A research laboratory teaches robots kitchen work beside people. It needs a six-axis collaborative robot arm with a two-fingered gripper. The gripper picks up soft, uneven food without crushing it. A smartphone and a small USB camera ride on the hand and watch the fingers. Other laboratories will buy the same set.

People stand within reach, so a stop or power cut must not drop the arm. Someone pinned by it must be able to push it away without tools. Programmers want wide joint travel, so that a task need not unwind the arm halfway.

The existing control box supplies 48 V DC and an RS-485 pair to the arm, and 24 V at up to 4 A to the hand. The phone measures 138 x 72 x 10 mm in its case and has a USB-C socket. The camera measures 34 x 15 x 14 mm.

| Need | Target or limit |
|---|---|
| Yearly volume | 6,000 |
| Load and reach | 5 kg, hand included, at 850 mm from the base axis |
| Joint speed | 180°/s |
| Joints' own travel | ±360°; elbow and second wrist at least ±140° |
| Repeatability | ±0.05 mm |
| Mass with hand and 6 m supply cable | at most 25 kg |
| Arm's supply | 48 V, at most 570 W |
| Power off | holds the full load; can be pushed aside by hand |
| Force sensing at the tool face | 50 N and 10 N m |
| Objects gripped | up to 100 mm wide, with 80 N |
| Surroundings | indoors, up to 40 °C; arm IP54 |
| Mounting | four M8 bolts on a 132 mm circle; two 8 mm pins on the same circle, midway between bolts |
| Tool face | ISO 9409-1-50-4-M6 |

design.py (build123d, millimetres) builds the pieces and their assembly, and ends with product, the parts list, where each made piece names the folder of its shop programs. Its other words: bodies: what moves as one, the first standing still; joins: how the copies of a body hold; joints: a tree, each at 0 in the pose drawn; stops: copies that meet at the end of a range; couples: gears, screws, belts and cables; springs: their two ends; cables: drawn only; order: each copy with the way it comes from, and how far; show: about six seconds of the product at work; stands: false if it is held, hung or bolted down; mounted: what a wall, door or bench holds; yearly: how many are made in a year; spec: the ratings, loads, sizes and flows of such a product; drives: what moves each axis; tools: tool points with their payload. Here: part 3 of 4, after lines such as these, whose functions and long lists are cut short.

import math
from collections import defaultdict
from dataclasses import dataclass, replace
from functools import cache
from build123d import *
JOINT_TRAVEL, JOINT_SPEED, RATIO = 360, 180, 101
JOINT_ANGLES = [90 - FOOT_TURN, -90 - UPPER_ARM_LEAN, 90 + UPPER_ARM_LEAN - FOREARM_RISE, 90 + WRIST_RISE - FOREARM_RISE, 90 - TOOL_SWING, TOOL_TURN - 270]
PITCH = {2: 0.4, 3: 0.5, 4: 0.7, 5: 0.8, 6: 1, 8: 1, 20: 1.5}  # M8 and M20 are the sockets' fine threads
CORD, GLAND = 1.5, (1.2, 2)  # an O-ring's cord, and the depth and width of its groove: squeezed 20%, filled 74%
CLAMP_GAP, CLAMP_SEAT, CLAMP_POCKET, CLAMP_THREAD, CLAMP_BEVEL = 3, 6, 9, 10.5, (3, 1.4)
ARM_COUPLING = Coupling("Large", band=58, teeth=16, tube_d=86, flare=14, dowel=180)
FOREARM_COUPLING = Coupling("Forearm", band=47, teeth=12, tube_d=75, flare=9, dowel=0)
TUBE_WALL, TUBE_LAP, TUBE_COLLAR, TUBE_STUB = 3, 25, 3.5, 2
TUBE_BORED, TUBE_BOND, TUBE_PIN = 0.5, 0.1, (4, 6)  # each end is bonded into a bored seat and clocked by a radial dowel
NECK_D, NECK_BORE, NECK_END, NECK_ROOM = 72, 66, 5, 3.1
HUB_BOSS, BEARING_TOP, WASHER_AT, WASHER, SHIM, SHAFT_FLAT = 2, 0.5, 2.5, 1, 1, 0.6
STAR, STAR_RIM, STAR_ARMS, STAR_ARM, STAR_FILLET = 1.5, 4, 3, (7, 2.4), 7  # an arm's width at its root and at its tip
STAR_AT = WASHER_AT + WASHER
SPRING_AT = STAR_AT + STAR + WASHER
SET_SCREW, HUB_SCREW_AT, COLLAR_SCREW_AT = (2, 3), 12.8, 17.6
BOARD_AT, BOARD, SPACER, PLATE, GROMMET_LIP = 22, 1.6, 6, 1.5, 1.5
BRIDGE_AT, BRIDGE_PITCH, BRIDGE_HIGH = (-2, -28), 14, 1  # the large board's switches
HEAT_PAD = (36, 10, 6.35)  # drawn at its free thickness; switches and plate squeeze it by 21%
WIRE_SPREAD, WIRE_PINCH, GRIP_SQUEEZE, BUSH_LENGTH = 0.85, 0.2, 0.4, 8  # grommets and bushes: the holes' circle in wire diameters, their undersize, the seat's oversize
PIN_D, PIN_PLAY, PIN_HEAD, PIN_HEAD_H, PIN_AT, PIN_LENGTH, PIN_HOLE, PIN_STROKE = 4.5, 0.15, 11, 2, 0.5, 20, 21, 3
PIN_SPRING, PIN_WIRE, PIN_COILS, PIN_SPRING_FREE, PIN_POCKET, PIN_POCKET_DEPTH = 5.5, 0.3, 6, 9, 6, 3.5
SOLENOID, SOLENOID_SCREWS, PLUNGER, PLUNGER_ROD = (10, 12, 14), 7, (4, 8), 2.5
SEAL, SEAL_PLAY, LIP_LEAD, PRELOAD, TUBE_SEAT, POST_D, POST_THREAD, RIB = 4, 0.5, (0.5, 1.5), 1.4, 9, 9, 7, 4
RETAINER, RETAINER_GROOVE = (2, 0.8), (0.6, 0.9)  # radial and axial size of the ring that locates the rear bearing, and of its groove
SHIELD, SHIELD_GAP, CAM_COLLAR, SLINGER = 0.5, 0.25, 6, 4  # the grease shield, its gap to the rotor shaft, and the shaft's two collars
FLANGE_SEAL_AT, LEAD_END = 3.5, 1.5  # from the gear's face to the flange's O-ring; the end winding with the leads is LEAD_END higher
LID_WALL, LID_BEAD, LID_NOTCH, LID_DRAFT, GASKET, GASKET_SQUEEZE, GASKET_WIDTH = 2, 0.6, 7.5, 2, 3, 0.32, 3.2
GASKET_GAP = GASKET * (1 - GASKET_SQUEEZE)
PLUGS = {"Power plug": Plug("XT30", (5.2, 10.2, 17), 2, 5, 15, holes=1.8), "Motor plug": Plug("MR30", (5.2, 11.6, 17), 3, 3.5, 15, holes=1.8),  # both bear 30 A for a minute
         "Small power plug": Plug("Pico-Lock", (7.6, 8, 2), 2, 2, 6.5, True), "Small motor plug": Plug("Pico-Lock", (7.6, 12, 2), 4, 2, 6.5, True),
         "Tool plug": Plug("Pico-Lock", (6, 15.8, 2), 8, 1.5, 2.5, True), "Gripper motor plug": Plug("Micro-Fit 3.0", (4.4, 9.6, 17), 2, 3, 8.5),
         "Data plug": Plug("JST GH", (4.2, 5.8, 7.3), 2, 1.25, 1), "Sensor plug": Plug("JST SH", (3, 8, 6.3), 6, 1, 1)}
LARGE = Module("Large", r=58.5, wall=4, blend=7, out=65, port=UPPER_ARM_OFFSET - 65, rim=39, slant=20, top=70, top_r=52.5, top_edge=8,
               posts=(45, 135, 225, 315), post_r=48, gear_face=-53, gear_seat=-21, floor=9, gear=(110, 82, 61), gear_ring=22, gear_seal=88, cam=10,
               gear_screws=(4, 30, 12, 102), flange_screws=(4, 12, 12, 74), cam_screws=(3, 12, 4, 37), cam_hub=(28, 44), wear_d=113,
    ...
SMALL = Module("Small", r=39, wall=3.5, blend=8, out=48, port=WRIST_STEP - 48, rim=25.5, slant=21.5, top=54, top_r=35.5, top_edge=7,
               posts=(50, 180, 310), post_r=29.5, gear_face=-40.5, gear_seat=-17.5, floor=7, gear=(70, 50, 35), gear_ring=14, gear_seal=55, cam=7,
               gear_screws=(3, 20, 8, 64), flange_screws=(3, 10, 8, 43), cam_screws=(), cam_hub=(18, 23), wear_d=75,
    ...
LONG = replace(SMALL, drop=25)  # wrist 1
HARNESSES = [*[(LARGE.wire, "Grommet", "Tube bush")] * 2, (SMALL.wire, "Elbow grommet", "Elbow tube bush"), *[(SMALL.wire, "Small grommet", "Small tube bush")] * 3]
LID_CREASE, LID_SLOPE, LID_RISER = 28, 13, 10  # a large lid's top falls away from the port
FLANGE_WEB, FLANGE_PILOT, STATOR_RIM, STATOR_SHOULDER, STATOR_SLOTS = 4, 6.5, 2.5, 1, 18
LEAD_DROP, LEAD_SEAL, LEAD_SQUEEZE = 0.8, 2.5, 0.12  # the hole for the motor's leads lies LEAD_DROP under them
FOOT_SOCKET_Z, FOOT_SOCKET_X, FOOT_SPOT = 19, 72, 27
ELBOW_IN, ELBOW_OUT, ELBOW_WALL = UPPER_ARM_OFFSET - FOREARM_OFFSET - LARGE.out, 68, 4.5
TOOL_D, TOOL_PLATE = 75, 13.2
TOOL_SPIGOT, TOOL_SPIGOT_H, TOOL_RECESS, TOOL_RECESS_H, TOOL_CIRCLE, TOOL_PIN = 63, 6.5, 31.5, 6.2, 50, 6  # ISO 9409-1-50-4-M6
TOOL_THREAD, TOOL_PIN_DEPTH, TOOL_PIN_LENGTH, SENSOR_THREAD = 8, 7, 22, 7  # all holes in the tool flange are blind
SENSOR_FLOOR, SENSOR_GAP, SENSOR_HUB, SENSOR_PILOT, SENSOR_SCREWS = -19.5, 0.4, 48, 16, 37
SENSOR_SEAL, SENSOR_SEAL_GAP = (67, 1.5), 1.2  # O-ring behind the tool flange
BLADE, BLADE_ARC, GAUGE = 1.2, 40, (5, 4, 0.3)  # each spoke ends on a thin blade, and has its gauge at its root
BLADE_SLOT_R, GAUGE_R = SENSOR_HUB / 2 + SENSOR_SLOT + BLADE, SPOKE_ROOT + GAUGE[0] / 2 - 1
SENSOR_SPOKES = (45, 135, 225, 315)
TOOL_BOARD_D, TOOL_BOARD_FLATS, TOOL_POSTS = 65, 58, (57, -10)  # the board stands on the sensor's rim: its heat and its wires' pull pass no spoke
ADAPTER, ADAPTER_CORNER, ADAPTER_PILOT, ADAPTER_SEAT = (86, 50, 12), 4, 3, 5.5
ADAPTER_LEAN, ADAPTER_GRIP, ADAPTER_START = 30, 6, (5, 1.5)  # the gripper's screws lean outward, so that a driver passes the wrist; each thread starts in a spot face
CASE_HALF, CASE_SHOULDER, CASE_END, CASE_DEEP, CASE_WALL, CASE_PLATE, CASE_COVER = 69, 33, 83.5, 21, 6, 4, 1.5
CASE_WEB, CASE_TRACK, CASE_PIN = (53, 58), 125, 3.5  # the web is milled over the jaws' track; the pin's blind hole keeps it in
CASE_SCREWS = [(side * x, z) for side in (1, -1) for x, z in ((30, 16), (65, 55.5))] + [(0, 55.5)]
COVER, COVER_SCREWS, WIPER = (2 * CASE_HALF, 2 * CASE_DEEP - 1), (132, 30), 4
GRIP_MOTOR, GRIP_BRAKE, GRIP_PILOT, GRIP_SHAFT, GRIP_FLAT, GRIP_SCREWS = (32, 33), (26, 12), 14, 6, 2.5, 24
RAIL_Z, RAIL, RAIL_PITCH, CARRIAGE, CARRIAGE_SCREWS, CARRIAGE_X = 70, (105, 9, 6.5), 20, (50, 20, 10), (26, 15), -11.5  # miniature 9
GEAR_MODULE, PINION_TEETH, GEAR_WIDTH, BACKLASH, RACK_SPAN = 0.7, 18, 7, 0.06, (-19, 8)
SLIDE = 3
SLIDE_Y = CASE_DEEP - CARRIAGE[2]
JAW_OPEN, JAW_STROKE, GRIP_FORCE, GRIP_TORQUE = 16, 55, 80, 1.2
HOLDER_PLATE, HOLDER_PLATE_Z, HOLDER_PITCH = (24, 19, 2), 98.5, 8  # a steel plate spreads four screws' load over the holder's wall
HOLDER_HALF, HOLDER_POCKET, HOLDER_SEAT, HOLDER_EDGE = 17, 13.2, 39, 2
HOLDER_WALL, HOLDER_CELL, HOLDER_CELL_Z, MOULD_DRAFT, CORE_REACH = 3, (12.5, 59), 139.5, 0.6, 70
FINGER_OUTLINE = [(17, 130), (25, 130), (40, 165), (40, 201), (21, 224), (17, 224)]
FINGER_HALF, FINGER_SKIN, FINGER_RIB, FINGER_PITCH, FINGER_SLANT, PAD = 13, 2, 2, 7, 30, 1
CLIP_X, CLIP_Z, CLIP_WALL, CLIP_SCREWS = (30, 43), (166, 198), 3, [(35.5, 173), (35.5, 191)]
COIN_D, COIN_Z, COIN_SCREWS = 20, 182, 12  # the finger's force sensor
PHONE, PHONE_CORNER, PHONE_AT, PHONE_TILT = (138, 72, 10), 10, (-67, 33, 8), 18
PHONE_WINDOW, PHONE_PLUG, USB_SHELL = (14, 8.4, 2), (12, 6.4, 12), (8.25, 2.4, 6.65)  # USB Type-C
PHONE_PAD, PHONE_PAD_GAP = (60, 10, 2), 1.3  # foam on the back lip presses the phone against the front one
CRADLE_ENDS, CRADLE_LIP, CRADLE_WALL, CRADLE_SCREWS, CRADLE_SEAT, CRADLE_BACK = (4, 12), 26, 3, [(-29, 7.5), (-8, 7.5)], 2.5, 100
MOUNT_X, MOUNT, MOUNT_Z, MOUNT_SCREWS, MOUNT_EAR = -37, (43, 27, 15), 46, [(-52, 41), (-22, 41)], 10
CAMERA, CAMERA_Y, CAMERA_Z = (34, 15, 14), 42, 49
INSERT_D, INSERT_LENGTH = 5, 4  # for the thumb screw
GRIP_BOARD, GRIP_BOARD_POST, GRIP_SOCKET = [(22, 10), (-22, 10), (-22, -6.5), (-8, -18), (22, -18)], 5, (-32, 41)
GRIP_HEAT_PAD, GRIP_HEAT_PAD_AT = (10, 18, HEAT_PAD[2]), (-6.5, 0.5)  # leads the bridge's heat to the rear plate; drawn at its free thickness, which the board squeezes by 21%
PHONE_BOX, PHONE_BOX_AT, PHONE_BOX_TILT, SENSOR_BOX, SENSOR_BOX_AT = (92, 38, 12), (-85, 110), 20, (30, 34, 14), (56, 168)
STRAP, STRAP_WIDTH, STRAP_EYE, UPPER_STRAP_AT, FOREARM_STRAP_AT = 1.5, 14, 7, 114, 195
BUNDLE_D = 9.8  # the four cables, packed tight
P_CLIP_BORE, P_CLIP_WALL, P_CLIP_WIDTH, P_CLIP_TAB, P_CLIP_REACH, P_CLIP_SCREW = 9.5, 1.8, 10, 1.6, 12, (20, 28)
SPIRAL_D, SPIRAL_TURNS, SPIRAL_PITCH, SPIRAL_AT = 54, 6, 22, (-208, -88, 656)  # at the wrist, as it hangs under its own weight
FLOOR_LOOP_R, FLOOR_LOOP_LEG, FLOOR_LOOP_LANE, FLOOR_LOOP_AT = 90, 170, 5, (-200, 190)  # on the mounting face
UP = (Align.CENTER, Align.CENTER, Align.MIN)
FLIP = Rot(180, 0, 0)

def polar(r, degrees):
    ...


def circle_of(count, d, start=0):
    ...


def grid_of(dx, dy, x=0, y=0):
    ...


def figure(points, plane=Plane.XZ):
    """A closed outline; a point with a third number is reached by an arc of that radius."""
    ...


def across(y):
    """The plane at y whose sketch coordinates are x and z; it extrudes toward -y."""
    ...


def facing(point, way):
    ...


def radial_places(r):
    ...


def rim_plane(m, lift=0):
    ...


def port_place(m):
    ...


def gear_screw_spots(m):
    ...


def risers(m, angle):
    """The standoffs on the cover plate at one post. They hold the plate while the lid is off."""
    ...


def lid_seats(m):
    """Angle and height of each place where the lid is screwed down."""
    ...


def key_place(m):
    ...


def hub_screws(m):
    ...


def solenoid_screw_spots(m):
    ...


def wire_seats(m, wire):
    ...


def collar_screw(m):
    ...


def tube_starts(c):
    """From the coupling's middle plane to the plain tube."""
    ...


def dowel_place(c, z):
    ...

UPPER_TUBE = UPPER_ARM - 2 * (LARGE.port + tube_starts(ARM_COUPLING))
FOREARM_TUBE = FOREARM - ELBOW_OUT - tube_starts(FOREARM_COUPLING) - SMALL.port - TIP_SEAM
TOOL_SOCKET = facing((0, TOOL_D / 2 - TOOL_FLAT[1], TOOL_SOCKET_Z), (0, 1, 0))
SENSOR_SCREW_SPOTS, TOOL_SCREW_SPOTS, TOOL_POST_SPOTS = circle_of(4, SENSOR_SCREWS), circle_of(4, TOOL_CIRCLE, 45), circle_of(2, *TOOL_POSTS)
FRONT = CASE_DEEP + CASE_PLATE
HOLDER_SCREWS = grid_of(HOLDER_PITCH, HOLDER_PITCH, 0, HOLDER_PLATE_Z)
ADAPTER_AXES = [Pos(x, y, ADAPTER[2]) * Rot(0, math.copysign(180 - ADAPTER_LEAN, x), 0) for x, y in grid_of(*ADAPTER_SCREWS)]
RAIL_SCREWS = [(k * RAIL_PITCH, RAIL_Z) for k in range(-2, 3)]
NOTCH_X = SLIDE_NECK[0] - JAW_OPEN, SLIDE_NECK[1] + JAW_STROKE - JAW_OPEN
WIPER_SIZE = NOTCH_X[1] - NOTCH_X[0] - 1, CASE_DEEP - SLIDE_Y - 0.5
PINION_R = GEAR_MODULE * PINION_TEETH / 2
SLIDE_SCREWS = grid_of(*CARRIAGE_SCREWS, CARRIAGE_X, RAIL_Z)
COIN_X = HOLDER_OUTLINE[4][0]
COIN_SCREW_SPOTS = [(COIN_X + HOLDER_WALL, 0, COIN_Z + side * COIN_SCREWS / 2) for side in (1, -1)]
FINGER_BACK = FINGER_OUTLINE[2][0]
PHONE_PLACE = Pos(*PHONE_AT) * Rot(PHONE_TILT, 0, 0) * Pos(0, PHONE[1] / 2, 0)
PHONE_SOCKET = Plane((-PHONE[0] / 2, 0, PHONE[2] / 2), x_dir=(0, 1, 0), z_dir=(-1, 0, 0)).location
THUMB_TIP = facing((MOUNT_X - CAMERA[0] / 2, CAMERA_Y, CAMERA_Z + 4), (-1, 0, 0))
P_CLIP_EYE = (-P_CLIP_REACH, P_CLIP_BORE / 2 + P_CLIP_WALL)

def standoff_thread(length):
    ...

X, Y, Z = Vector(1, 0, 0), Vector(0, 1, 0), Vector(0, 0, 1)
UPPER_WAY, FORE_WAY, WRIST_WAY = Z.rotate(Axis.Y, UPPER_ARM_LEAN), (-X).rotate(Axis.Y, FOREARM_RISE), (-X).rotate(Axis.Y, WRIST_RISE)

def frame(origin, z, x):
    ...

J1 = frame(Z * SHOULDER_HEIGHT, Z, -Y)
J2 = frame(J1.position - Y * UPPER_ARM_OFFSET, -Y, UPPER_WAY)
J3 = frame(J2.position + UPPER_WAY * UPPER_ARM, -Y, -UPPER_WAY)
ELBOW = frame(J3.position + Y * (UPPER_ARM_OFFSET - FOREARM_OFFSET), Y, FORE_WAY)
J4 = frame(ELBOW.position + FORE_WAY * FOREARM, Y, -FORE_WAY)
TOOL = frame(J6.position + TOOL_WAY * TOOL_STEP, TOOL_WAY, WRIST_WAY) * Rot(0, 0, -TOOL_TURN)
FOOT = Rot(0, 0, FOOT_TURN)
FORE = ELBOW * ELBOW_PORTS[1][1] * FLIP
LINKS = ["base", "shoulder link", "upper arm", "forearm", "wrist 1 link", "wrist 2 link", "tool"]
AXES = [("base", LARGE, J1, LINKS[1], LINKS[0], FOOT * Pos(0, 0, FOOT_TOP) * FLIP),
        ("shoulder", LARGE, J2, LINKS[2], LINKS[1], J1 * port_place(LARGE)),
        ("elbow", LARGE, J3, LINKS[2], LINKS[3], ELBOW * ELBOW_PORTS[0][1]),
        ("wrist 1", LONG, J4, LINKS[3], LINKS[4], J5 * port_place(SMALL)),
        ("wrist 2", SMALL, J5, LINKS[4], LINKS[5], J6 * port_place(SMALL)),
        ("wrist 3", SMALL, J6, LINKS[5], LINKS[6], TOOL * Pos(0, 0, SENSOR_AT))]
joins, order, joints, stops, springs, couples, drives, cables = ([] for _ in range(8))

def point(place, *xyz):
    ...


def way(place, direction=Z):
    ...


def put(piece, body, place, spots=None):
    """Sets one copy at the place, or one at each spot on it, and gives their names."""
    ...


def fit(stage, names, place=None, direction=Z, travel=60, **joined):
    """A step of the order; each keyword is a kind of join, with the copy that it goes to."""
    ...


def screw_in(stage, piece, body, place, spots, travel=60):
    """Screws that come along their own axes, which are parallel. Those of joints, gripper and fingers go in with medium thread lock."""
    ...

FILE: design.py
def reach_in(stage, place, move):
    """The last step has no straight way in: its piece first comes by this move."""
    step = stage[-1]
    step["path"] = [list(Vector(step.pop("from")) * step.pop("travel")), way(place, move)]


def group(name):
    order.append({"group": name, "steps": []})
    return order[-1]["steps"]


def wrap(names, how, **joined):
    # An "opened" flat ring is endless and is stretched over the housing; a strap that is "wound" and tied closes on itself by hook and loop
    fit(order, names, **joined)
    order[-1]["in_place"] = how


def solder_plugs(stage, plugs, body, top, board):
    for name, x, y, angle in plugs:
        fit(stage, put(name, body, top * Pos(x, y) * Rot(0, 0, angle)), top, solder=board)


def build_module(k):
    """Builds joint k on the bench."""
    (name, m, place, link, far, mate), (_, grommet, bush) = AXES[k], HARNESSES[k]
    size, rotor, brake, clutch = m.name, f"{name} rotor", f"{name} brake", f"{name} clutch"
    works, out = place * Pos(0, 0, -m.drop), mate * FLIP * Pos(0, 0, m.out)
    deck, motor, posts = works * Pos(0, 0, m.deck), works * Pos(0, 0, m.stack_top), [Rot(0, 0, a) * Pos(m.post_r, 0) for a in m.posts]

    stage = group(rotor)
    shaft = fit(stage, put(f"{size} rotor shaft", rotor, works))
    magnets = fit(stage, put(f"{size} magnet ring", rotor, motor), works, glue=shaft)
    if not m.cam_screws:
        fit(stage, put("Cam key", rotor, works * key_place(m)), works, X)

    stage = group(f"{name} output")
    flange = fit(stage, put(f"{size} output flange", far, out))
    tube = fit(stage, put(f"{size} cable tube", far, out), works, press=flange)
    fit(stage, put(f"{size} flange seal", far, out * Pos(0, 0, m.gear_face + FLANGE_SEAL_AT)), works, travel=120)
    fit(stage, put(f"{size} front seal", far, out * Pos(0, 0, m.front_seal + SEAL) * FLIP), works, travel=120, press=flange)
    fit(stage, put(f"{size} wave washer", far, out * Pos(0, 0, m.front_bearing - PRELOAD)), works, travel=120)

    stage, top = group(f"{name} board"), works * Pos(0, 0, m.board_top)
    board = fit(stage, put(f"{size} drive board", link, deck * Pos(0, 0, BOARD_AT)))
    solder_plugs(stage, m.plugs, link, top, board)
    coil = deck * Rot(0, 0, m.pin[1]) * Pos(m.pin[0], 0, BOARD_AT)
    solenoid = fit(stage, put("Brake solenoid", link, coil) + put("Solenoid plunger", brake, coil), works, -Z)
    screw_in(stage, "Screw M2x5", link, top, solenoid_screw_spots(m))

    stage, seat = group(f"{name} module"), works * Pos(0, 0, m.rear_bearing)
    housing = fit(stage, put("Long housing" if m.drop else f"{size} housing", link, place))
    # The leads leave the rear winding's end face and are drawn out ahead of the stator; their crimps pass the seal, then click into the plug
    stator = fit(stage, put(f"{size} stator", link, motor) + put(f"{size} windings", link, motor), works, -Z, 90)
    fit(stage, put("Lead seal" if m.clamped else "Small lead seal", link, works * frame((m.motor[0] / 2, 0, m.leads_at - LEAD_DROP), X, Y)), works, X, press=housing)
    # The rear bearing locates the rotor both ways against the gear's thrust; the front one floats on its wave washer
    rear = fit(stage, put(f"{size} bearing outer ring", link, seat) + put(f"{size} bearing inner ring", rotor, seat), works, -Z, 90)
    fit(stage, put(f"{size} retaining ring", link, seat), works, -Z, 90, snap=housing)
    fit(stage, put(f"{size} shaft seal", link, works * Pos(0, 0, m.rear_seal)), works, -Z, 90, press=housing)
    fit(stage, [f"@{rotor}"], works, -Z, 110)
    # The gear's grease room is closed by the two O-rings, the front seal and the output bearing's own seal, and toward the motor by the shield's narrow gap
    fit(stage, put(f"{size} grease shield", link, works * Pos(0, 0, m.shield_seat - SHIELD)), works, -Z, 70)
    fit(stage, put(f"{size} gear seal", link, works * Pos(0, 0, m.gear_seat + GLAND[0] / 2)), works, -Z, 70)
    gear = fit(stage, put(f"{size} flexspline", link, works) + put(f"{size} circular spline", far, out), works, -Z, 70)
    thread, length, *_ = m.gear_screws
    screw_in(stage, f"Screw M{thread}x{length}", link, works * Pos(0, 0, m.gear_seat - m.gear_ring) * FLIP, gear_screw_spots(m))
    # The wave generator enters the flexspline at its toothed end; then the front bearing is pressed on by its inner ring
    cam = fit(stage, put(f"{size} wave generator", rotor, works), works, -Z)
    if m.cam_screws:
        thread, length, *circle = m.cam_screws
        screw_in(stage, f"Screw M{thread}x{length}", rotor, works * Pos(0, 0, m.pilot_end + 1.5 + thread) * FLIP, circle_of(*circle))
    front = fit(stage, put(f"{size} bearing outer ring", far, out * Pos(0, 0, m.front_bearing)) + put(f"{size} bearing inner ring", rotor, out * Pos(0, 0, m.front_bearing)), works, -Z)
    joins.extend([[stator[0], *housing, "glue"], [rear[1], *shaft, "press"], [front[1], *shaft, "press"]])
    fit(stage, [f"@{name} output"], works, -Z, 120)
    thread, length, *circle = m.flange_screws
    screw_in(stage, f"Screw M{thread}x{length}", far, out * Pos(0, 0, m.gear_face - FLANGE_WEB) * FLIP, circle_of(*circle))
    fit(stage, put(f"{size} wear ring", link, works * Pos(0, 0, m.mouth)), works, -Z, snap=housing)

    pin = deck * Pos(*polar(*m.pin))
    spring = fit(stage, put("Brake pin spring", link, pin * Pos(0, 0, -PIN_POCKET_DEPTH)), works)
    fit(stage, put("Brake pin", brake, pin * Pos(0, 0, PIN_AT)), works)
    # Caught by the pin, the star slips between its keyed washers. The shim is chosen by the measured slip torque; its 0.5 to 1.5 mm cover friction of 0.28 to 0.14.
    # A large joint is set to 200 to 240 N m, 1.8 times the stretched, loaded arm's 113 N m (1.5 times after 0.25 mm of wear), and a wrist to 30 to 40 N m for its 14.
    # Their gears bear 284 and 54 N m in an emergency stop
    fit(stage, put(f"{size} spacer ring", rotor, deck), works)
    fit(stage, put(f"{size} friction washer", rotor, deck * Pos(0, 0, WASHER_AT)), works)
    star = fit(stage, put(f"{size} brake star", clutch, deck * Pos(0, 0, STAR_AT) * Rot(0, 0, m.pin[1] + 180 / STAR_ARMS)), works)
    washer = fit(stage, put(f"{size} friction washer", rotor, deck * Pos(0, 0, STAR_AT + STAR)), works)
    fit(stage, put(f"{size} wave spring", rotor, deck * Pos(0, 0, SPRING_AT)), works)
    fit(stage, put(f"{size} brake shim", rotor, deck * Pos(0, 0, m.circlip_at - SHIM)), works)
    fit(stage, put(f"{size} circlip", rotor, deck * Pos(0, 0, m.circlip_at)), works, snap=shaft)
    # Both encoders are held by set screws, and come off for work on brake, seals, bearings and gear
    hub = fit(stage, put(f"{size} encoder hub", rotor, deck), works)
    for spot in hub_screws(m):
        screw_in(stage, "Set screw M2x3", rotor, deck, [spot], 17)
        reach_in(stage, works, Z * 60)
    fit(stage, put(f"{size} motor encoder ring", rotor, deck), works, glue=hub)
    fit(stage, put(f"{size} output encoder ring", far, deck), works)
    screw_in(stage, "Set screw M2x3", far, deck, [collar_screw(m)], 18)
    screw_in(stage, f"Standoff {BOARD_AT}", link, deck, posts)
    fit(stage, [f"@{name} board"], works)
    screw_in(stage, f"Standoff {SPACER}", link, top, posts)
    plate = put(f"{size} cover plate", link, top * Pos(0, 0, SPACER))
    if m.clamped:
        fit(stage, put("Heat pad", link, top * Pos(*BRIDGE_AT, BRIDGE_HIGH)), works, glue=plate)
    fit(stage, plate, works)
    fit(stage, put(grommet, link, works * Pos(0, 0, m.plate_top) if m.clamped else top), works, press=plate if m.clamped else board)
    fit(stage, put(bush, far, works * Pos(0, 0, m.hub_end)), works, -Z, press=tube)
    for post, angle in zip(posts, m.posts):
        for count, length in enumerate(risers(m, angle)):
            screw_in(stage, f"Standoff {length}", link, works * Pos(0, 0, m.plate_top + sum(risers(m, angle)[:count])), [post])

    axis = {"type": "hinge", "at": point(works, 0, 0, m.gear_seat - m.gear_ring / 2), "axis": way(place)}
    # The range is the module's own. Links or hand meet at about 160 degrees of elbow or wrist 2
    joints.append({"name": name, "on": LINKS[k], "moves": LINKS[k + 1], **axis, "range": [side * JOINT_TRAVEL - JOINT_ANGLES[k] for side in (-1, 1)]})
    joints.append({"name": rotor, "on": link, "moves": rotor, **axis})
    joints.append({"name": clutch, "on": rotor, "moves": clutch, **axis, "at": point(deck, 0, 0, STAR_AT + STAR / 2), "holds_by": washer + star})
    # The solenoid holds the pin down only while it has current; without, the spring lifts it into the star
    joints.append({"name": brake, "type": "slide", "on": link, "moves": brake, "at": point(pin, 0, 0, -PIN_HOLE / 2), "axis": way(place), "range": [0, PIN_STROKE], "holds_by": solenoid})
    stops.extend({"joint": brake, "at": at, "between": solenoid} for at in (0, PIN_STROKE))
    springs.append({"copy": spring[0], "from": [link, point(pin, 0, 0, -PIN_POCKET_DEPTH)], "to": [brake, point(pin, 0, 0, PIN_AT)]})
    couples.append({"follows": rotor, "drive": name, "ratio": RATIO if link == LINKS[k] else -RATIO, "between": [*cam, gear[1]], "unit": True})
    drives.append({"joint": name, "by": [stator[0], *magnets], "rated": m.rated, "peak": m.peak, "speed": JOINT_SPEED, "brake": True})


def close_clamp(c, body, place):
    """The key tooth lies in the middle of one half. The screws, of class 12.9, take 8 N m, which loads the ears to 440 MPa (forearm: 520) of the tempered steel's 750."""
    fit(order, put(f"{c.name} clamp tapped", body, place * Rot(0, 0, 180)), place, -Y, 70)
    order[-1]["turn"] = {"at": point(place, 0, 0, 0), "axis": way(place), "angle": 90}
    fit(order, put(f"{c.name} clamp plain", body, place), place, X, 70)
    screw_in(order, "Screw M5x16", body, place, [facing((CLAMP_SEAT, side * c.screw, 0), X) for side in (1, -1)])
    wrap(put(f"{c.name} flat ring", body, place), "opened")


def close_neck(body, place):
    for spot in radial_places(NECK_D / 2):
        screw_in(order, "Countersunk screw M3x8", body, place, [spot], 15)
    wrap(put("Wrist flat ring", body, place), "opened")


def build_tube(name, link, c, length, *ends):
    stage, start = group(name.lower()), ends[0][1] * Pos(0, 0, tube_starts(c))
    tube = fit(stage, put(name, link, start))
    for (piece, place), z in zip(ends, (TUBE_LAP / 2, length - TUBE_LAP / 2)):
        end = fit(stage, put(piece, link, place), place, -Z, glue=tube)
        dowel = start * dowel_place(c, z)
        fit(stage, put("Tube dowel", link, dowel * Pos(0, 0, -TUBE_PIN[1])), dowel, press=end)


TOOL_BOARD = TOOL * Pos(0, 0, SENSOR_FLOOR - SPACER) * FLIP
GAUGE_PLUG_R = 24.5
TOOL_PLUGS = [("Small power plug", -11.5, 0, 0), ("Data plug", 3.5, 2, 0), ("Tool plug", 0, -20, 270), *[("Sensor plug", *polar(GAUGE_PLUG_R, a), a) for a in SENSOR_SPOKES]]


def build_sensor():
    stage, floor = group("sensor flange"), TOOL * Pos(0, 0, SENSOR_FLOOR)
    body = fit(stage, put("Sensor body", "tool", TOOL))
    fit(stage, put("Strain gauge", "tool", floor * FLIP, [Rot(0, 0, a) * Pos(GAUGE_R, 0) for a in SENSOR_SPOKES]), TOOL, -Z, glue=body)
    fit(stage, put("Sensor seal", "tool", TOOL * Pos(0, 0, -TOOL_PLATE - SENSOR_SEAL_GAP / 2)), TOOL)
    fit(stage, put("Tool flange", "tool", TOOL), TOOL)
    screw_in(stage, "Screw M4x12", "tool", floor, [Pos(p) * FLIP for p in SENSOR_SCREW_SPOTS])
    screw_in(stage, f"Standoff {SPACER}", "tool", floor, [Pos(p) * FLIP for p in TOOL_POST_SPOTS])
    board = fit(stage, put("Tool board", "tool", TOOL_BOARD), TOOL, -Z)
    solder_plugs(stage, TOOL_PLUGS, "tool", TOOL_BOARD * Pos(0, 0, BOARD), board)
    screw_in(stage, "Button screw M3x6", "tool", TOOL_BOARD * Pos(0, 0, BOARD), [(x, -y) for x, y in TOOL_POST_SPOTS])
    screw_in(stage, "Tool socket", "tool", TOOL, [TOOL_SOCKET])


JAWS = [("right jaw", TOOL), ("left jaw", TOOL * Rot(0, 0, 180))]
GRIP_BOARD_PLACE = JAWS[1][1] * across(CASE_DEEP - GRIP_BOARD_POST).location * Pos(MOUNT_X, MOUNT_SCREWS[0][1])
GRIP_PLUGS = [("Tool plug", 10, -13, 270), ("Gripper motor plug", 5, 5.5, 90), ("Sensor plug", 5, -5, 90)]
JAW_RATIO = math.radians(PINION_R)
GRIP_RANGE = [-JAW_OPEN / JAW_RATIO, (JAW_STROKE - JAW_OPEN) / JAW_RATIO]


def make_gripper_board():
    with BuildPart() as board:
        extrude(figure(GRIP_BOARD, Plane.XY), BOARD, dir=(0, 0, 1))
        with Locations(*[(x - MOUNT_X, 0) for x, _ in MOUNT_SCREWS]):
            Hole(3.2 / 2)
    return board.part


def build_guide(jaw, side, name):
    """A side plate with its rail and jaw; the rear one carries board and socket too."""
    stage, inner = group(f"{jaw} guide"), side * across(CASE_DEEP).location
    plate = fit(stage, put(name, "tool", side * across(FRONT).location))
    fit(stage, put("Rail", "tool", inner * Pos(0, RAIL_Z)), inner)
    screw_in(stage, "Screw M3x6", "tool", inner * Pos(0, 0, RAIL[2] - 3.5), RAIL_SCREWS)
    fit(stage, put("Carriage", jaw, inner * Pos(CARRIAGE_X, RAIL_Z)), inner, -X, 70)
    fit(stage, put("Wiper", "tool", side * Pos(sum(NOTCH_X) / 2, CASE_DEEP - WIPER_SIZE[1] / 2, CASE_END + CASE_COVER - WIPER)), inner, glue=plate)
    rack = fit(stage, put("Jaw", jaw, side), inner)
    screw_in(stage, "Button screw M3x6", jaw, side * across(SLIDE_Y - SLIDE).location, SLIDE_SCREWS)
    if jaw == "left jaw":
        screw_in(stage, f"Standoff {GRIP_BOARD_POST}", "tool", inner, MOUNT_SCREWS)
        fit(stage, put("Gripper heat pad", "tool", GRIP_BOARD_PLACE * Pos(*GRIP_HEAT_PAD_AT, -GRIP_BOARD_POST)), inner, glue=plate)
        board = fit(stage, put("Gripper board", "tool", GRIP_BOARD_PLACE), inner)
        solder_plugs(stage, GRIP_PLUGS, "tool", GRIP_BOARD_PLACE * Pos(0, 0, BOARD), board)
        screw_in(stage, "Button screw M3x5", "tool", inner * Pos(0, 0, GRIP_BOARD_POST + BOARD), MOUNT_SCREWS)
        screw_in(stage, "Tool socket", "tool", TOOL, [facing((GRIP_SOCKET[0], -FRONT, GRIP_SOCKET[1]), -Y)])
    joints.append({"name": jaw, "type": "slide", "on": "tool", "moves": jaw, "at": point(inner, CARRIAGE_X, RAIL_Z, RAIL[2]), "axis": way(side, X),
                   "range": [-JAW_OPEN, JAW_STROKE - JAW_OPEN]})
    return rack


def build_gripper():
    """Built and tried on the bench, it goes on the arm by four screws."""
    seat = TOOL * Pos(0, 0, CASE_WEB[0])
    joints.append({"name": "grip", "type": "hinge", "on": "tool", "moves": "pinion", "at": point(seat, 0, 0, 0), "axis": way(TOOL, -Z), "range": GRIP_RANGE})
    racks = {jaw: build_guide(jaw, side, name) for (jaw, side), name in zip(JAWS, ("Gripper front plate", "Gripper rear plate"))}
    stage = group("gripper")
    fit(stage, put("Gripper frame", "tool", TOOL))
    motor = fit(stage, put("Gripper motor", "tool", seat) + put("Gripper motor shaft", "pinion", seat), TOOL, -Z, 70)
    screw_in(stage, "Button screw M3x10", "tool", TOOL * Pos(0, 0, CASE_WEB[1]), circle_of(2, GRIP_SCREWS))
    # The shaft's flat drives the pinion, and retaining compound keeps it on
    pinion = fit(stage, put("Pinion", "pinion", TOOL * Pos(0, 0, RAIL_Z - GEAR_WIDTH / 2) * Rot(0, 0, 90)), TOOL, glue=motor[1:])
    cover = fit(stage, put("Jaw cover", "tool", TOOL * Pos(0, 0, CASE_END)), TOOL)
    screw_in(stage, "Button screw M3x6", "tool", TOOL * Pos(0, 0, CASE_END + CASE_COVER), grid_of(*COVER_SCREWS))
    drives.append({"joint": "grip", "by": motor, "rated": GRIP_TORQUE, "peak": 1.5 * GRIP_TORQUE, "speed": 1900, "brake": True})
    for jaw, side in JAWS[::-1]:  # the motor is plugged in through the open front
        fit(stage, [f"@{jaw} guide"], side, Y)
        screw_in(stage, "Countersunk screw M3x10", "tool", side, [facing((x, FRONT, z), Y) for x, z in CASE_SCREWS])
        couples.append({"follows": jaw, "drive": "grip", "ratio": JAW_RATIO, "between": racks[jaw] + pinion})
        stops.extend({"joint": jaw, "at": at, "between": racks[jaw] + cover} for at in (-JAW_OPEN, JAW_STROKE - JAW_OPEN))
    fit(order, put("Dowel pin", "tool", TOOL * Pos(TOOL_CIRCLE / 2, 0, -TOOL_PIN_DEPTH)), TOOL)
    fit(order, put("Gripper adapter", "tool", TOOL), TOOL)
    screw_in(order, "Screw M6x12", "tool", TOOL * Pos(0, 0, ADAPTER_SEAT), TOOL_SCREW_SPOTS)
    fit(order, ["@gripper"], TOOL)
    for axis in ADAPTER_AXES:
        screw_in(order, "Screw M4x16", "tool", TOOL, [axis * Pos(0, 0, ADAPTER_GRIP)], 150)


def build_finger(jaw, side):
    """The clip's screws go in from the phone's side on both fingers."""
    front = 1 if jaw == "right jaw" else -1
    stage = group(f"{jaw} finger")
    holder = fit(stage, put("Finger holder", jaw, side))
    fit(stage, put("Finger sensor", jaw, side * frame((CLIP_X[1], 0, COIN_Z), X, Y)), side, -X, 10)
    screw_in(stage, "Button screw M3x6", jaw, side, [facing(spot, X) for spot in COIN_SCREW_SPOTS])
    fit(stage, put("Finger clip", jaw, side), side)
    screw_in(stage, "Countersunk screw M3x6", jaw, side, [facing((FINGER_BACK, k * COIN_SCREWS / 2, COIN_Z), -X) for k in (1, -1)])
    finger = fit(stage, put("Finger", jaw, side), side, -X)
    cheek = front * (FINGER_HALF + CLIP_WALL)
    screw_in(stage, "Button screw M3x35", jaw, side, [facing((x, cheek, z), Y * front) for x, z in CLIP_SCREWS])
    screw_in(stage, "Nut M3", jaw, side, [facing((x, -cheek, z), -Y * front) for x, z in CLIP_SCREWS])
    fit(stage, put("Grip pad", jaw, side * frame((JAW_OPEN, 0, (FINGER_OUTLINE[0][1] + FINGER_OUTLINE[-1][1]) / 2), X, Z)), side, -X, glue=finger)
    fit(order, [f"@{jaw} finger"], side)
    fit(order, put("Holder plate", jaw, side * frame((HOLDER_SEAT, 0, HOLDER_PLATE_Z), X, Y)), side, X)
    screw_in(order, "Button screw M4x12", jaw, side, [facing((HOLDER_SEAT + HOLDER_PLATE[2], y, z), X) for y, z in HOLDER_SCREWS])
    return holder


def make_finger_sensor():
    with BuildPart() as sensor:
        Cylinder(COIN_D / 2, COIN_X - CLIP_X[1], align=UP)
        with PolarLocations(COIN_SCREWS / 2, 4):
            Hole(3 / 2)
    return sensor.part


PHONE_BOX_PLACE = TOOL * across(-HOLDER_HALF).location * Pos(*PHONE_BOX_AT) * Rot(0, 0, PHONE_BOX_TILT)
SENSOR_BOX_PLACE = TOOL * across(-HOLDER_HALF).location * Pos(*SENSOR_BOX_AT)
UPPER_STRAP = frame(J2.position + UPPER_WAY * UPPER_STRAP_AT, UPPER_WAY, UPPER_WAY.cross(Y))
FOREARM_STRAP = frame(ELBOW.position + FORE_WAY * FOREARM_STRAP_AT, FORE_WAY, FORE_WAY.cross(Y))
SHOULDER_STRAP = frame(J1.position - Y * (LARGE.port - 1), -Y, X)
P_CLIP_PLACE = TOOL * across(-FRONT).location * Pos(*P_CLIP_SCREW)


def build_cameras():
    cradle = fit(order, put("Phone cradle", "tool", TOOL), TOOL, Y)
    screw_in(order, "Screw M4x10", "tool", TOOL, [facing((x, FRONT + CRADLE_SEAT, z), Y) for x, z in CRADLE_SCREWS])
    lip = TOOL * PHONE_PLACE * Pos(0, -PHONE[1] / 2, -PHONE_PAD_GAP) * Rot(-MOULD_DRAFT, 0, 0)
    fit(order, put("Phone pad", "tool", lip * Pos(-14, CRADLE_LIP / 2)), lip, Y, 70, glue=cradle)
    mount = fit(order, put("Camera mount", "tool", TOOL), TOOL, Z)
    fit(order, put("Threaded insert", "tool", TOOL * THUMB_TIP * Pos(0, 0, INSERT_LENGTH + 0.3)), TOOL, -X, 15, press=mount)  # its knurl is melted in
    screw_in(order, "Screw M3x8", "tool", TOOL, [facing((x, FRONT + 4, z), Y) for x, z in MOUNT_SCREWS], 40)
    fit(order, put("Camera", "tool", TOOL * Pos(MOUNT_X, CAMERA_Y, CAMERA_Z)), TOOL)
    screw_in(order, "Thumb screw", "tool", TOOL, [THUMB_TIP * Pos(0, 0, 8)])
    phone = fit(order, put("Phone", "tool", TOOL * PHONE_PLACE), TOOL * PHONE_PLACE, Y, 90, snap=cradle)
    fit(order, put("Phone plug", "tool", TOOL * PHONE_PLACE * PHONE_SOCKET), TOOL, -X, 20, press=phone)

def build_arm():
    for k in range(len(AXES)):
        build_module(k)
    build_tube("Upper arm tube", LINKS[2], ARM_COUPLING, UPPER_TUBE, *[("Upper arm tube end", joint * port_place(LARGE) * FLIP) for joint in (J2, J3)])
    build_tube("Forearm tube", LINKS[3], FOREARM_COUPLING, FOREARM_TUBE, ("Forearm tube end", FORE), ("Forearm tip", J4 * port_place(LONG) * FLIP))
    build_sensor()
    mates = [axis[5] for axis in AXES]
    elbow = put("Elbow counterpart", LINKS[3], ELBOW)
    for part, link, coupling, side, c in [(["@base module"], 0, mates[0], -Z, ARM_COUPLING), (["@shoulder module"], 1, mates[1], -Z, ARM_COUPLING),
                                          (["@upper arm tube"], 2, J2 * port_place(LARGE), -Z, ARM_COUPLING), (["@elbow module"], 2, J3 * port_place(LARGE), Z, ARM_COUPLING),
                                          (elbow, 3, mates[2], Z, ARM_COUPLING), (["@forearm tube"], 3, FORE, Z, FOREARM_COUPLING)]:
        fit(order, part, coupling, side, 40)
        close_clamp(c, LINKS[link], coupling)
    for part, link, neck in [("@wrist 1 module", 3, J4 * port_place(LONG)), ("@wrist 2 module", 4, mates[3]), ("@wrist 3 module", 5, mates[4]), ("@sensor flange", 6, mates[5])]:
        fit(order, [part], neck, Z, 30)
        close_neck(LINKS[link], neck)
    for _, m, place, link, _, _ in AXES:
        fit(order, put(f"{m.name} lid gasket", link, place * rim_plane(m, (GASKET_GAP - GASKET) / 2).location), place)
        fit(order, put(f"{m.name} lid", link, place), place)
        screw_in(order, f"Lid screw M3x{8 if m.clamped else 6}", link, place, [(*polar(m.post_r, a), z + LID_WALL) for a, z in lid_seats(m)])
    build_gripper()
    right, left = (build_finger(*jaw) for jaw in JAWS)
    build_cameras()
    fit(order, put("Sensor hub", "right jaw", SENSOR_BOX_PLACE), SENSOR_BOX_PLACE, glue=right)  # both stick on foam tape
    fit(order, put("Phone adapter", "left jaw", PHONE_BOX_PLACE), PHONE_BOX_PLACE, glue=left)
    fit(order, put("Cable clip", "tool", P_CLIP_PLACE), P_CLIP_PLACE)
    screw_in(order, "Button screw M3x6", "tool", P_CLIP_PLACE, [(0, 0, P_CLIP_TAB)])
    wrap(put("Shoulder strap", LINKS[1], SHOULDER_STRAP), "wound", tie=["Large flat ring-2"])
    wrap(put("Upper arm strap", LINKS[2], UPPER_STRAP), "wound", tie=["Upper arm tube-1"])
    wrap(put("Forearm strap", LINKS[3], FOREARM_STRAP), "wound", tie=["Forearm tube-1"])


fit(order, put("Foot", "base", FOOT))
screw_in(order, "Base socket", "base", FOOT, [facing((FOOT_SOCKET_X, 0, FOOT_SOCKET_Z), X)])
build_arm()

# ================================================================ cables
BLACK, YELLOW = "black rubber", "#b5a83c rubber"
BUS = [("red rubber", 0, -0.5), (BLACK, 0, 0.5), ("white rubber", 1, 0)]  # colour, power (0) or data plug (1), pitches from its middle
PHASES = ["yellow rubber", "green rubber", "blue rubber"]
BEND = 3.1  # radius, in diameters


def station(body, place, at, direction):
    return [body, point(place, *at), way(place, Vector(direction).normalized())]


def backwards(stations):
    return [[body, at, [-v for v in direction]] for body, at, direction in stations[::-1]]


def lay(d, finish, stations):
    cables.append({"d": d, "finish": finish, "through": stations})


def pole_of(plug, pole):
    """Where a wire leaves a plug, above the board's top, and its heading."""
    name, x, y, angle = plug
    kind, place = PLUGS[name], Pos(x, y) * Rot(0, 0, angle)
    (deep, _, high), aside = kind.size, pole * kind.pitch
    at, heading = ((deep / 2, aside, high / 2), X) if kind.lying else ((0, aside, high), Z)
    return Vector(point(place, *at)), Vector(way(place, heading))


def arch(link, top, d, plug, pole, foot):
    """Out of a plug, over, and down through the foot."""
    (start, heading), foot, bend = pole_of(plug, pole), Vector(foot), BEND * d
    over = Vector(foot.X - start.X, foot.Y - start.Y).normalized()
    crest = [start + (Z + over) * bend] if heading.Z > 0.5 else []
    last = foot + (Z - over) * bend
    crest = [p for p in crest if (p - last).length > bend] + [last]
    return [station(link, top, start, heading), *[station(link, top, p, over) for p in crest], station(link, top, foot, -Z)]


def through_axis(k, wire):
    """From a joint's board through the grommet, down its cable tube and out through the bush."""
    (_, m, place, link, far, _), (_, plug, pole), d = AXES[k], BUS[wire], HARNESSES[k][0]
    works, seat = place * Pos(0, 0, -m.drop), wire_seats(m, d)[wire]
    grommet = (*seat, GROMMET_LIP + (SPACER + PLATE if m.clamped else 0))
    return [*arch(link, works * Pos(0, 0, m.board_top), d, m.plugs[3 + plug], pole, grommet), station(link, works, (*seat, m.deck), -Z),
            *[station(far, works, (*seat, m.hub_end + z), -Z) for z in (BUSH_LENGTH, -GROMMET_LIP)]]


def over_edge(k, plug, pole):
    """From a plug over the board's flat."""
    _, m, place, link, _, _ = AXES[k]
    start, heading = pole_of(plug, pole)
    foot = (m.rise, 0.85 * start.Y, start.Z - BEND * m.wire * heading.X)
    return arch(link, place * Pos(0, 0, m.board_top - m.drop), m.wire, plug, pole, foot), foot[1]


def through_port(k, wire, onward=False):
    """From a joint's board down past the motor's sleeve to its port, and onward into an arm's tube."""
    (_, m, place, link, _, _), (_, plug, pole) = AXES[k], BUS[wire]
    start, heading = pole_of(m.plugs[1 + plug], pole)
    if m.drop:  # its board lies level with the port
        top, out = place * Pos(0, 0, m.board_top - m.drop), start + (X + heading) * BEND * m.wire
        return [station(link, top, start, heading), station(link, top, out, X), station(link, place, (m.port + TUBE_LAP, start.Y, m.r / 4), X)]
    run, y = over_edge(k, m.plugs[1 + plug], pole)
    return [*run, station(link, place, (m.rise, y, m.r / 4), -Z), *[station(link, place, (m.rise + m.r / 4, y, 0), X)] * onward]


def lay_inner_cables():
    tool_top, grip_top = TOOL_BOARD * Pos(0, 0, BOARD), GRIP_BOARD_PLACE * Pos(0, 0, BOARD)
    for wire, (finish, plug, pole) in enumerate(BUS):
        y, z = polar(4, LARGE.seats[wire])
        base = [station("base", FOOT, (FOOT_SOCKET_X - 20, y, FOOT_SOCKET_Z + z), X), station("base", FOOT, (FOOT_SOCKET_X - 9, y, FOOT_SOCKET_Z + z), X)]
        tool = backwards([station("tool", tool_top, *pole_of(TOOL_PLUGS[plug], pole))])
        for run in (through_axis(0, wire) + base, through_port(0, wire) + backwards(through_axis(1, wire)), through_port(1, wire, True) + backwards(through_port(2, wire, True))):
            lay(LARGE.wire, finish, run)
        bend = station(LINKS[3], ELBOW, (ELBOW_OUT, y, z), X)
        for run in (through_axis(2, wire) + [bend] + backwards(through_port(3, wire)), through_axis(3, wire) + backwards(through_port(4, wire)),
                    through_axis(4, wire) + backwards(through_port(5, wire)), through_axis(5, wire) + tool):
            lay(SMALL.wire, finish, run)
    for k, (_, m, place, link, _, _) in enumerate(AXES):
        works, bend, first = place * Pos(0, 0, -m.drop), BEND * m.wire, (1 - PLUGS[m.plugs[0][0]].poles) / 2
        for pole, (finish, y) in enumerate(zip(PHASES, m.lead_spots)):
            lay(m.wire, finish, [*over_edge(k, m.plugs[0], first + pole)[0], station(link, works, (m.rise, y, m.leads_at + bend), -Z),
                                 station(link, works, (m.rise - bend, y, m.leads_at), -X), station(link, works, (m.motor[0] / 2 - 2 * STATOR_RIM, y, m.leads_at), -X)])
        coil = works * Rot(0, 0, m.pin[1]) * Pos(m.pin[0], -SOLENOID[1] / 2, m.deck + BOARD_AT)
        lay(1, "red rubber", [station(link, coil, (0, 0, -4), -Y), station(link, coil, (0, -4, 0), Z)])
    for plug in TOOL_PLUGS[3:]:
        spoke, edge = TOOL_BOARD * Rot(0, 0, plug[3]), TOOL_BOARD_FLATS / 2 + 2
        lay(0.3, "copper", [*arch("tool", tool_top, 0.3, plug, 0, (*polar(edge, plug[3]), PLUGS[plug[0]].size[2])), station("tool", spoke, (edge, 0, 0), -Z),
                            station("tool", spoke, (edge - 4, 0, -4), -X), station("tool", spoke, (GAUGE_R + GAUGE[0] / 2, 0, GAUGE[2] - SPACER), -X)])
    lay(1.2, BLACK, [station("tool", tool_top, *pole_of(TOOL_PLUGS[2], 0)), station("tool", TOOL * TOOL_SOCKET, (0, 0, -5), Z)])
    (x, z), behind = GRIP_SOCKET, 2.5 - CASE_DEEP
    lay(1.2, BLACK, [station("tool", grip_top, *pole_of(GRIP_PLUGS[0], 0)), station("tool", TOOL, (23, behind + 5, 21), -X), station("tool", TOOL, (0, behind, 24), (-2, 0, 1)),
                     station("tool", TOOL, (x + 4, behind + 2.5, z), -X), station("tool", TOOL, (x, 1 - CASE_DEEP, z), -Y)])
    for plug, d, finish, angle in ((GRIP_PLUGS[1], 2, "red rubber", 35), (GRIP_PLUGS[2], 1.2, BLACK, 0)):
        start = station("tool", grip_top, *pole_of(plug, 0))
        lay(d, finish, [start, station("tool", TOOL, (*polar(GRIP_MOTOR[0] / 2, angle), z + plug[2]), -X)])


def hanging(*spots):
    """Stations of a free cable: each heads from the one before it to the one after, unless it has a heading of its own."""
    at = [Vector(point(place, *xyz)) for _, place, xyz, *_ in spots]
    heads = [(b - a).normalized() for a, b in zip(at, at[1:])]
    return [station(*spot) if len(spot) == 4 else [spot[0], list(p), list((u + v).normalized())] for spot, p, u, v in zip(spots, at, heads[:1] + heads, heads + heads[-1:])]


def through_clip(d, u, v):
    """Each pair of like cables lies side by side, against the lining."""
    packed = math.sqrt(BUNDLE_D * (BUNDLE_D - 2 * d)) / 2
    x, z = P_CLIP_EYE[0] + math.copysign(d / 2, u), P_CLIP_EYE[1] - math.copysign(packed, v)
    return [("tool", P_CLIP_PLACE, (x, side * P_CLIP_WIDTH / 2, z), -Y) for side in (1, -1)]


def wrist_spiral(u, v):
    """A retractile length, in which the four cables are coiled and heat-set together."""
    r = SPIRAL_D / 2 + u
    return [("tool", Pos(SPIRAL_AT) * Rot(0, 0, a), (r, 0, v - SPIRAL_PITCH * a / 360), (0, math.tau * r, -SPIRAL_PITCH)) for a in range(0, 360 * SPIRAL_TURNS, 90)]


def floor_loop(d, lane):
    """A hairpin that lies loose beside the foot."""
    r, place = FLOOR_LOOP_R + lane * FLOOR_LOOP_LANE, Pos(*FLOOR_LOOP_AT, d / 2)
    return [("base", place, (-r, -FLOOR_LOOP_LEG), Y), *[("base", place, polar(r, a), polar(1, a - 90)) for a in (180, 120, 60, 0)], ("base", place, (r, -FLOOR_LOOP_LEG), -Y)]


def lay_outer_cables():
    # Between their ends the four long cables are held only by the gripper's clip and the straps on forearm and upper arm; all other points shape free loops.
    # The spiral feeds the three wrists, a hanging loop the elbow, and the hairpin beside the foot both shoulder and base
    world, hub = Location(), SENSOR_BOX_PLACE * Pos(0, 0, SENSOR_BOX[2] / 2)
    socket = TOOL * Pos(GRIP_SOCKET[0], -FRONT, GRIP_SOCKET[1])
    # diameter, colour, its place in the bundle, its start at its unit, its bow to the clip, its run from the spiral to the forearm, its loop at the elbow
    runs = [(4.5, BLACK, (-2.6, 2.6), [("tool", socket, (0, -5.6, 0), -Y)], [(-34, -56, 61), (-16, -52, 80), (4, -32, 69)], [(-116, -89, 552), (-34, -27, 580)], (198, 74, 366)),
            (4.5, YELLOW, (2.6, 2.6), [("left jaw", PHONE_BOX_PLACE, (46, 0, 6), X)], [(13, -30, 131), (21, -42, 86)], [(-122, -109, 544), (-28, -14, 572)], (176, 104, 345)),
            (3.5, BLACK, (2.6, -2.6), [("right jaw", hub, (0, -17, 0), -Y)], [(45, -70, 112), (18, -72, 78)], [(-124, -95, 471), (-56, -37, 555)], (198, 92, 354)),
            (3.5, BLACK, (-2.6, -2.6), [("tool", TOOL, (MOUNT_X, CAMERA_Y, CAMERA_Z + CAMERA[2])), ("tool", TOOL, (MOUNT_X + 6, CAMERA_Y - 2, 84))],
             [(0, 18, 112), (4, -24, 120), (6, -48, 82)], [(-152, -125, 487), (-62, -37, 558)], (163, 92, 350))]
    sleeve = [(110, 8, 512), (133, 26, 477)]  # tape gathers the loop at the elbow
    behind_arm = [(145, 50, 242), (117, -54, 279), (58, -106, 332)]
    over_shoulder = [(LINKS[2], world, (-4, -124, 270)), (LINKS[1], world, (-30, -107, 244))]
    away = [(LINKS[1], world, (-69, -65, 209)), *[("base", world, p) for p in ((-180, -66, 178), (-255, -66, 130), (-292, -50, 50))]]
    round_shoulder = [*[(LINKS[1], world, (x, -84, z)) for x, z in ((-46, 211), (-64, 171), (-51, 125))],
                      *[("base", world, p) for p in ((-30, -86, 78), (-36, -94, 28), (-90, -100, 8), (-220, -84, 6))]]
    for k, (d, finish, (u, v), start, bow, loop, elbow) in enumerate(runs):
        def strapped(link, place, r, *along):
            return [(link, place, (r + STRAP_EYE + u, v, z)) for z in along]
        down = [(link, place, (x, y - v, z + u)) for link, place, (x, y, z) in over_shoulder + (round_shoulder if k == 3 else away)]
        lay(d, finish, hanging(*start, *[("tool", TOOL, p) for p in bow], *through_clip(d, u, v), *wrist_spiral(u, v), *[(LINKS[3], world, p) for p in loop],
                               *strapped(LINKS[3], FOREARM_STRAP, FOREARM_COUPLING.tube_d / 2, 24, 0, -16),
                               *[(LINKS[2], world, (x - u, y - v, z)) for x, y, z in (*sleeve, elbow, *behind_arm)],
                               *strapped(LINKS[2], UPPER_STRAP, ARM_COUPLING.tube_d / 2, 16, 0), *down, *floor_loop(d, 3 - k)))
    lay(14, BLACK, hanging(*[(LINKS[2], world, p) for p in sleeve]))
    # The phone's lead leaves plug and adapter straight, and hangs in one bow with slack for the jaw's stroke
    lay(3, BLACK, [station("tool", TOOL * PHONE_PLACE * PHONE_SOCKET, (0, 0, PHONE_PLUG[2]), Z), station("tool", TOOL, (-169, 58, 29), (-7, -6, 4)),
                   station("tool", TOOL, (-181, 28, 48), (0, -3, 2)), station("left jaw", TOOL, (-160, -11, 77), (7, -6, 5)),
                   station("left jaw", PHONE_BOX_PLACE, (-PHONE_BOX[0] / 2, 0, PHONE_BOX[2] / 2), X)])
    for (jaw, side), loop in zip(JAWS, ([(52, -14, 236), (72, -24, 222)], [(-30, -20, 258), (6, -28, 214), (40, -26, 222)])):
        lead = (COIN_X + CLIP_X[1]) / 2
        lay(1.5, BLACK, hanging((jaw, side, (lead, 0, COIN_Z + COIN_D / 2)), (jaw, side, (lead, 0, 206)), *[(jaw, TOOL, p) for p in loop], ("right jaw", hub, (0, 28, 0)), ("right jaw", hub, (0, 17, 0))))
    plug, socket = (36, -30, 238), (52, -30, 280)  # a USB coupler hangs in the last loop
    lay(3, BLACK, hanging(("right jaw", hub, (-10, 17, 0)), ("right jaw", TOOL, (36, -30, 214)), ("right jaw", TOOL, plug)))
    lay(12, BLACK, hanging(("right jaw", TOOL, plug), ("right jaw", TOOL, socket)))
    lay(3, BLACK, hanging(*[("right jaw", TOOL, p) for p in (socket, (68, -30, 297), (84, -30, 270), (84, -30, 212))], ("right jaw", hub, (10, 17, 0))))


lay_inner_cables()
lay_outer_cables()

# ================================================================ pieces
ALUMINIUM, CASTING = "aluminium 6061-T6", "aluminium A356"
GREY, BLUE, BRIGHT, WHITE = "#85878a paint", "#8fbce6 plastic", "aluminium", "white plastic"


def made(name, material, finish, **more):
    return {name: {"folder": name.lower().replace(" ", "_"), "material": material, "finish": finish, **more}}


def bought(name, sold_as, material, finish, grams, **more):
    return {name: {"bought": sold_as, "material": material, "finish": finish, "grams": grams, **more}}


def threads(d, spots, z0, z1, male=False):
    return [{"male": male, "d": d, "pitch": PITCH[d], "from": [x, y, z0], "to": [x, y, z1]} for x, y in spots]


def module_pieces(m, gear, motor, bearing, grams):
    size, (thread, length, *circle) = m.name, m.flange_screws
    return {**made(f"{size} housing", CASTING, GREY), **made(f"{size} lid", "PC-ABS", BLUE), **made(f"{size} lid gasket", "foam", "black rubber"),
            **made(f"{size} output flange", "aluminium 7075-T6", BRIGHT), **made(f"{size} rotor shaft", "steel C45", "blackened steel"),
            **made(f"{size} cable tube", ALUMINIUM, BRIGHT), **made(f"{size} encoder hub", ALUMINIUM, BRIGHT), **made(f"{size} brake star", "steel C45", "blackened steel"),
            **made(f"{size} drive board", "FR4", "green"), **made(f"{size} cover plate", "aluminium 5052-H32", BRIGHT), **made(f"{size} wear ring", "acetal (POM)", "black plastic"),
            **bought(f"{size} flexspline", gear, "alloy steel", "grey steel", grams[0]),
            **bought(f"{size} circular spline", gear, "bearing steel", "bright steel", grams[1], threads=threads(thread, circle_of(*circle), m.gear_face, m.gear_face + length - 2)),
            **bought(f"{size} wave generator", gear, "alloy steel", "bright steel", grams[2]),
            **bought(f"{size} stator", motor, "laminated silicon steel", "steel", grams[3]), **bought(f"{size} windings", motor, "copper, potted", "copper", grams[4]),
            **bought(f"{size} magnet ring", motor, "steel ring with neodymium magnets", "nickel", grams[5]),
            f"{size} bearing outer ring": {"bought": bearing}, f"{size} bearing inner ring": {"bought": bearing},
            **bought(f"{size} shaft seal", f"shaft seal G {m.seal_d} x {m.bearing[1]} x {SEAL}, NBR", "rubber NBR", "black rubber", grams[6]),
            **bought(f"{size} front seal", f"shaft seal G {m.brake_d} x {m.seal_case} x {SEAL}, NBR", "rubber NBR", "black rubber", grams[6]),
            **bought(f"{size} retaining ring", f"retaining ring without lugs for bore {m.bearing[1]}, {RETAINER[1]} thick", "spring steel", "blackened steel", grams[7] / 2),
            **bought(f"{size} spacer ring", f"spacer ring {m.bearing[0]} x {m.bearing[0] + 4} x {WASHER_AT - BEARING_TOP:g}, ground", "steel", "bright steel", grams[7]),
            **made(f"{size} friction washer", "phosphor bronze", "bronze"), **made(f"{size} grease shield", "stainless steel 304", "stainless steel"),
            f"{size} gear seal": {"bought": f"ORING {m.gear_seal}x{CORD}"}, f"{size} flange seal": {"bought": f"ORING {m.flange_seal}x{CORD}"},
            **bought(f"{size} wave spring", f"nested wave spring for shaft {m.brake_d}, outside {m.clutch[0]}, free height {m.clutch[1]}, {m.clutch[2]} N at {m.spring_height:.1f}", "spring steel", "steel", grams[10]),
            **bought(f"{size} brake shim", f"shim ring {m.brake_d} x {m.clutch[0]}, hardened, chosen from 0.5 to 1.5 thick in steps of 0.1", "spring steel", "bright steel", grams[11]),
            **bought(f"{size} wave washer", "wave spring washer {:g} x {} x {}, {} N".format(m.bearing[1] - 0.4, *m.preload), "spring steel", "bright steel", grams[9], flexible=True),
            **bought(f"{size} circlip", f"shaft circlip DIN 471 {m.brake_d} x {m.circlip[0]}, groove {m.circlip[1]} x {m.circlip[0] + 0.1:g}", "spring steel", "blackened steel", 2 * grams[9]),
            **bought(f"{size} motor encoder ring", "magnetic encoder ring {1} x {0}, axial, incremental, {2} pole pairs".format(*m.encoder), "ferrite on steel", "dark grey", grams[8] / 2),
            **bought(f"{size} output encoder ring", f"magnetic encoder ring on hub, bore {m.tube_seat}, axial, nonius 32 and 31 pairs of {m.nonius[2]} mm poles, absolute 19 bit",
                     "ferrite on steel", "dark grey", grams[8],
                     threads=[{"male": False, "d": 2, "pitch": PITCH[2], "from": point(collar_screw(m), 0, 0, 0), "to": point(collar_screw(m), 0, 0, -SET_SCREW[1])}])}


CAP_SCREWS = [(2, 5), (3, 6), (3, 8), (3, 10), (3, 12), (3, 20), (4, 10), (4, 12), (4, 16), (4, 30), (5, 16), (6, 12)]
STANDOFF_STUDS = {GRIP_BOARD_POST: 4, SPACER: 6, LID_RISER: 6, BOARD_AT: 6, LONG.drop: 6}
ORIGIN = [(0, 0)]
GUIDE = "profile rail and carriage miniature 9, extra long, 105 long, 3.7 kN, static moments 27 N m and more"
GAP_PAD = "soft insulating thermal gap pad {} x {} x {}, 6 W/mK, one face adhesive"
GEAR_MOTOR = "flat planetary gear motor 32 mm with encoder and power-off brake, 24 V, 320 rpm idle, 1.2 N m"
MAGNET = "push solenoid 9 V, 2 W, 40 ohms, 12 V at half duty, frame 14 x 12 x 10, stroke 3; at 9 V 0.5 N at full stroke, 3 N held"
piece_list = [
    # Gears, large motor, gripper motor, solenoid and nested springs are taken as built to order
    module_pieces(LARGE, "strain wave reducer, hollow hat unit 25 with sealed crossed roller bearing, 100 to 1, 108 N m average, 157 N m peak, 284 N m momentary",
                  "frameless torque motor 76 x 20, bore 30, 48 V, 1.44 N m, 3100 rpm", "BEARING 6805", (700, 530, 160, 335, 145, 200, 3, 2.6, 12, 1.1, 7.7, 4.4)),
    module_pieces(SMALL, "strain wave reducer, hollow hat unit 14 with sealed crossed roller bearing, 100 to 1, 11 N m average, 28 N m peak, 54 N m momentary",
                  "frameless torque motor 50 x 14, bore 26, 48 V, 0.42 N m, 3800 rpm", "BEARING 6803", (210, 155, 35, 69, 43, 49, 2, 1.8, 9, 0.43, 2, 2)),
    made("Long housing", CASTING, GREY), made("Elbow counterpart", CASTING, GREY), made("Foot", CASTING, BRIGHT),
    *[made(name, ALUMINIUM, BRIGHT) for name in ("Upper arm tube", "Upper arm tube end", "Forearm tube", "Forearm tube end", "Forearm tip", "Tool flange")],
    made("Sensor body", "aluminium 7075-T6", BRIGHT), made("Tool board", "FR4", "green"), made("Gripper board", "FR4", "green"),
    *[made(f"{c.name} clamp {kind}", "alloy steel 42CrMo4", "blackened steel") for c in (ARM_COUPLING, FOREARM_COUPLING) for kind in ("plain", "tapped")],
    *[made(f"{size} flat ring", "rubber NBR", "black rubber") for size in ("Large", "Forearm", "Wrist")],
    made("Lead seal", "rubber NBR", "black rubber"), made("Small lead seal", "rubber NBR", "black rubber"),
    *[made(name, "rubber NBR", "black rubber") for _, *grips in HARNESSES for name in grips],
    made("Holder plate", "stainless steel 304", "stainless steel"), made("Phone pad", "foam", "black rubber"),
    made("Brake pin", "bolt steel 23MnB4", "blackened steel"), made("Brake pin spring", "stainless steel 304", "stainless steel"),
    made("Gripper adapter", ALUMINIUM, "black anodised"), made("Gripper frame", CASTING, "#6f6e6c paint"), made("Jaw", "alloy steel 42CrMo4", "blackened steel"),
    *[made(f"Gripper {side} plate", "aluminium 5052-H32", "#8a8886 paint") for side in ("front", "rear")],
    made("Jaw cover", "stainless steel 304", "stainless steel"), made("Wiper", "felt", "dark grey felt"),
    made("Pinion", "alloy steel 42CrMo4", "blackened steel"), made("Finger holder", "PBT-GF30", WHITE), made("Finger clip", "PBT-GF30", WHITE), made("Phone cradle", "PC", WHITE),
    made("Camera mount", "ABS", "#bcd4bc plastic"), made("Finger", "TPU", "#f0641e plastic"), made("Grip pad", "rubber NBR", "black rubber"),
    *[{f"Screw M{d}x{length}": {"bought": f"ISO4762 M{d}x{length}"}} for d, length in CAP_SCREWS],
    *[{f"Button screw M3x{length}": {"bought": f"ISO7380 M3x{length}", "finish": "blackened steel"}} for length in (5, 6, 10, 35)],
    *[bought(f"Lid screw M3x{length}", f"button head sealing screw M3 x {length}, with a seal under its head", "steel", "blackened steel", 0.7, threads=threads(3, ORIGIN, 0, -length, True)) for length in (6, 8)],
    *[bought(f"Countersunk screw M3x{length}", f"six-lobe countersunk screw ISO 14581 M3 x {length}", "steel", "zinc steel", 0.5, threads=threads(3, ORIGIN, -1.3, -length, True)) for length in (6, 8, 10)],
    *[bought(f"Standoff {length}", f"male-female hexagon standoff M3 x {length} + {stud}, 5.5 across flats, brass", "brass", "brass", round(0.2 * length, 1),
             threads=threads(3, ORIGIN, 0, -stud, True) + threads(3, ORIGIN, length, length - standoff_thread(length))) for length, stud in STANDOFF_STUDS.items()],
    {"Nut M3": {"bought": "ISO4032 M3"}, "Dowel pin": {"bought": f"ISO2338 {TOOL_PIN}x{TOOL_PIN_LENGTH}"}, "Sensor seal": {"bought": "ORING {}x{}".format(*SENSOR_SEAL)}, "Threaded insert": {"bought": "INSERT M4x4"}},
    {"Button screw M4x12": {"bought": "ISO7380 M4x12"}, "Set screw M2x3": {"bought": "ISO4026 M2x3"}, "Tube dowel": {"bought": "ISO2338 {}x{}".format(*TUBE_PIN)}},
    bought("Cam key", "parallel key DIN 6885 A 2 x 2 x 6", "steel C45", "bright steel", 0.2),
    bought("Heat pad", GAP_PAD.format(*HEAT_PAD), "silicone", "grey rubber", 7), bought("Gripper heat pad", GAP_PAD.format(*GRIP_HEAT_PAD), "silicone", "grey rubber", 3.5),
    bought("Brake solenoid", MAGNET, "zinc steel", "zinc steel", 8, threads=threads(2, circle_of(2, SOLENOID_SCREWS, 90), 0, -4)), bought("Solenoid plunger", MAGNET, "steel", "steel", 1),
    *[bought(name, f"keyed plug in board socket, {plug.series}, {plug.poles} poles, {plug.pitch} mm pitch, {plug.amps} A", "nylon", "white plastic", round(math.prod(plug.size) / 600, 1)) for name, plug in PLUGS.items()],
    bought("Base socket", "circular panel connector M20, 8 pins, 60 V, 20 A", "nickel-plated brass", "nickel", 40, threads=threads(20, ORIGIN, 0, -9, True)),
    bought("Tool socket", "circular panel connector M8, 8 pins, 30 V, 2 A", "nickel-plated brass", "nickel", 4, threads=threads(8, ORIGIN, 0, -5, True)),
    bought("Strain gauge", "foil strain gauge {} x {} for aluminium, with two full bridges of 1 kilohm".format(*GAUGE), "polyimide", "copper", 0.02),
    bought("Gripper motor", GEAR_MOTOR, "steel", "steel", 165, threads=threads(3, circle_of(2, GRIP_SCREWS), 0, -6)), bought("Gripper motor shaft", GEAR_MOTOR, "steel", "bright steel", 7),
    bought("Rail", GUIDE, "bearing steel", "bright steel", 41),
    bought("Carriage", GUIDE, "bearing steel", "steel", 34, threads=threads(3, grid_of(*CARRIAGE_SCREWS), CARRIAGE[2], CARRIAGE[2] - 3)),
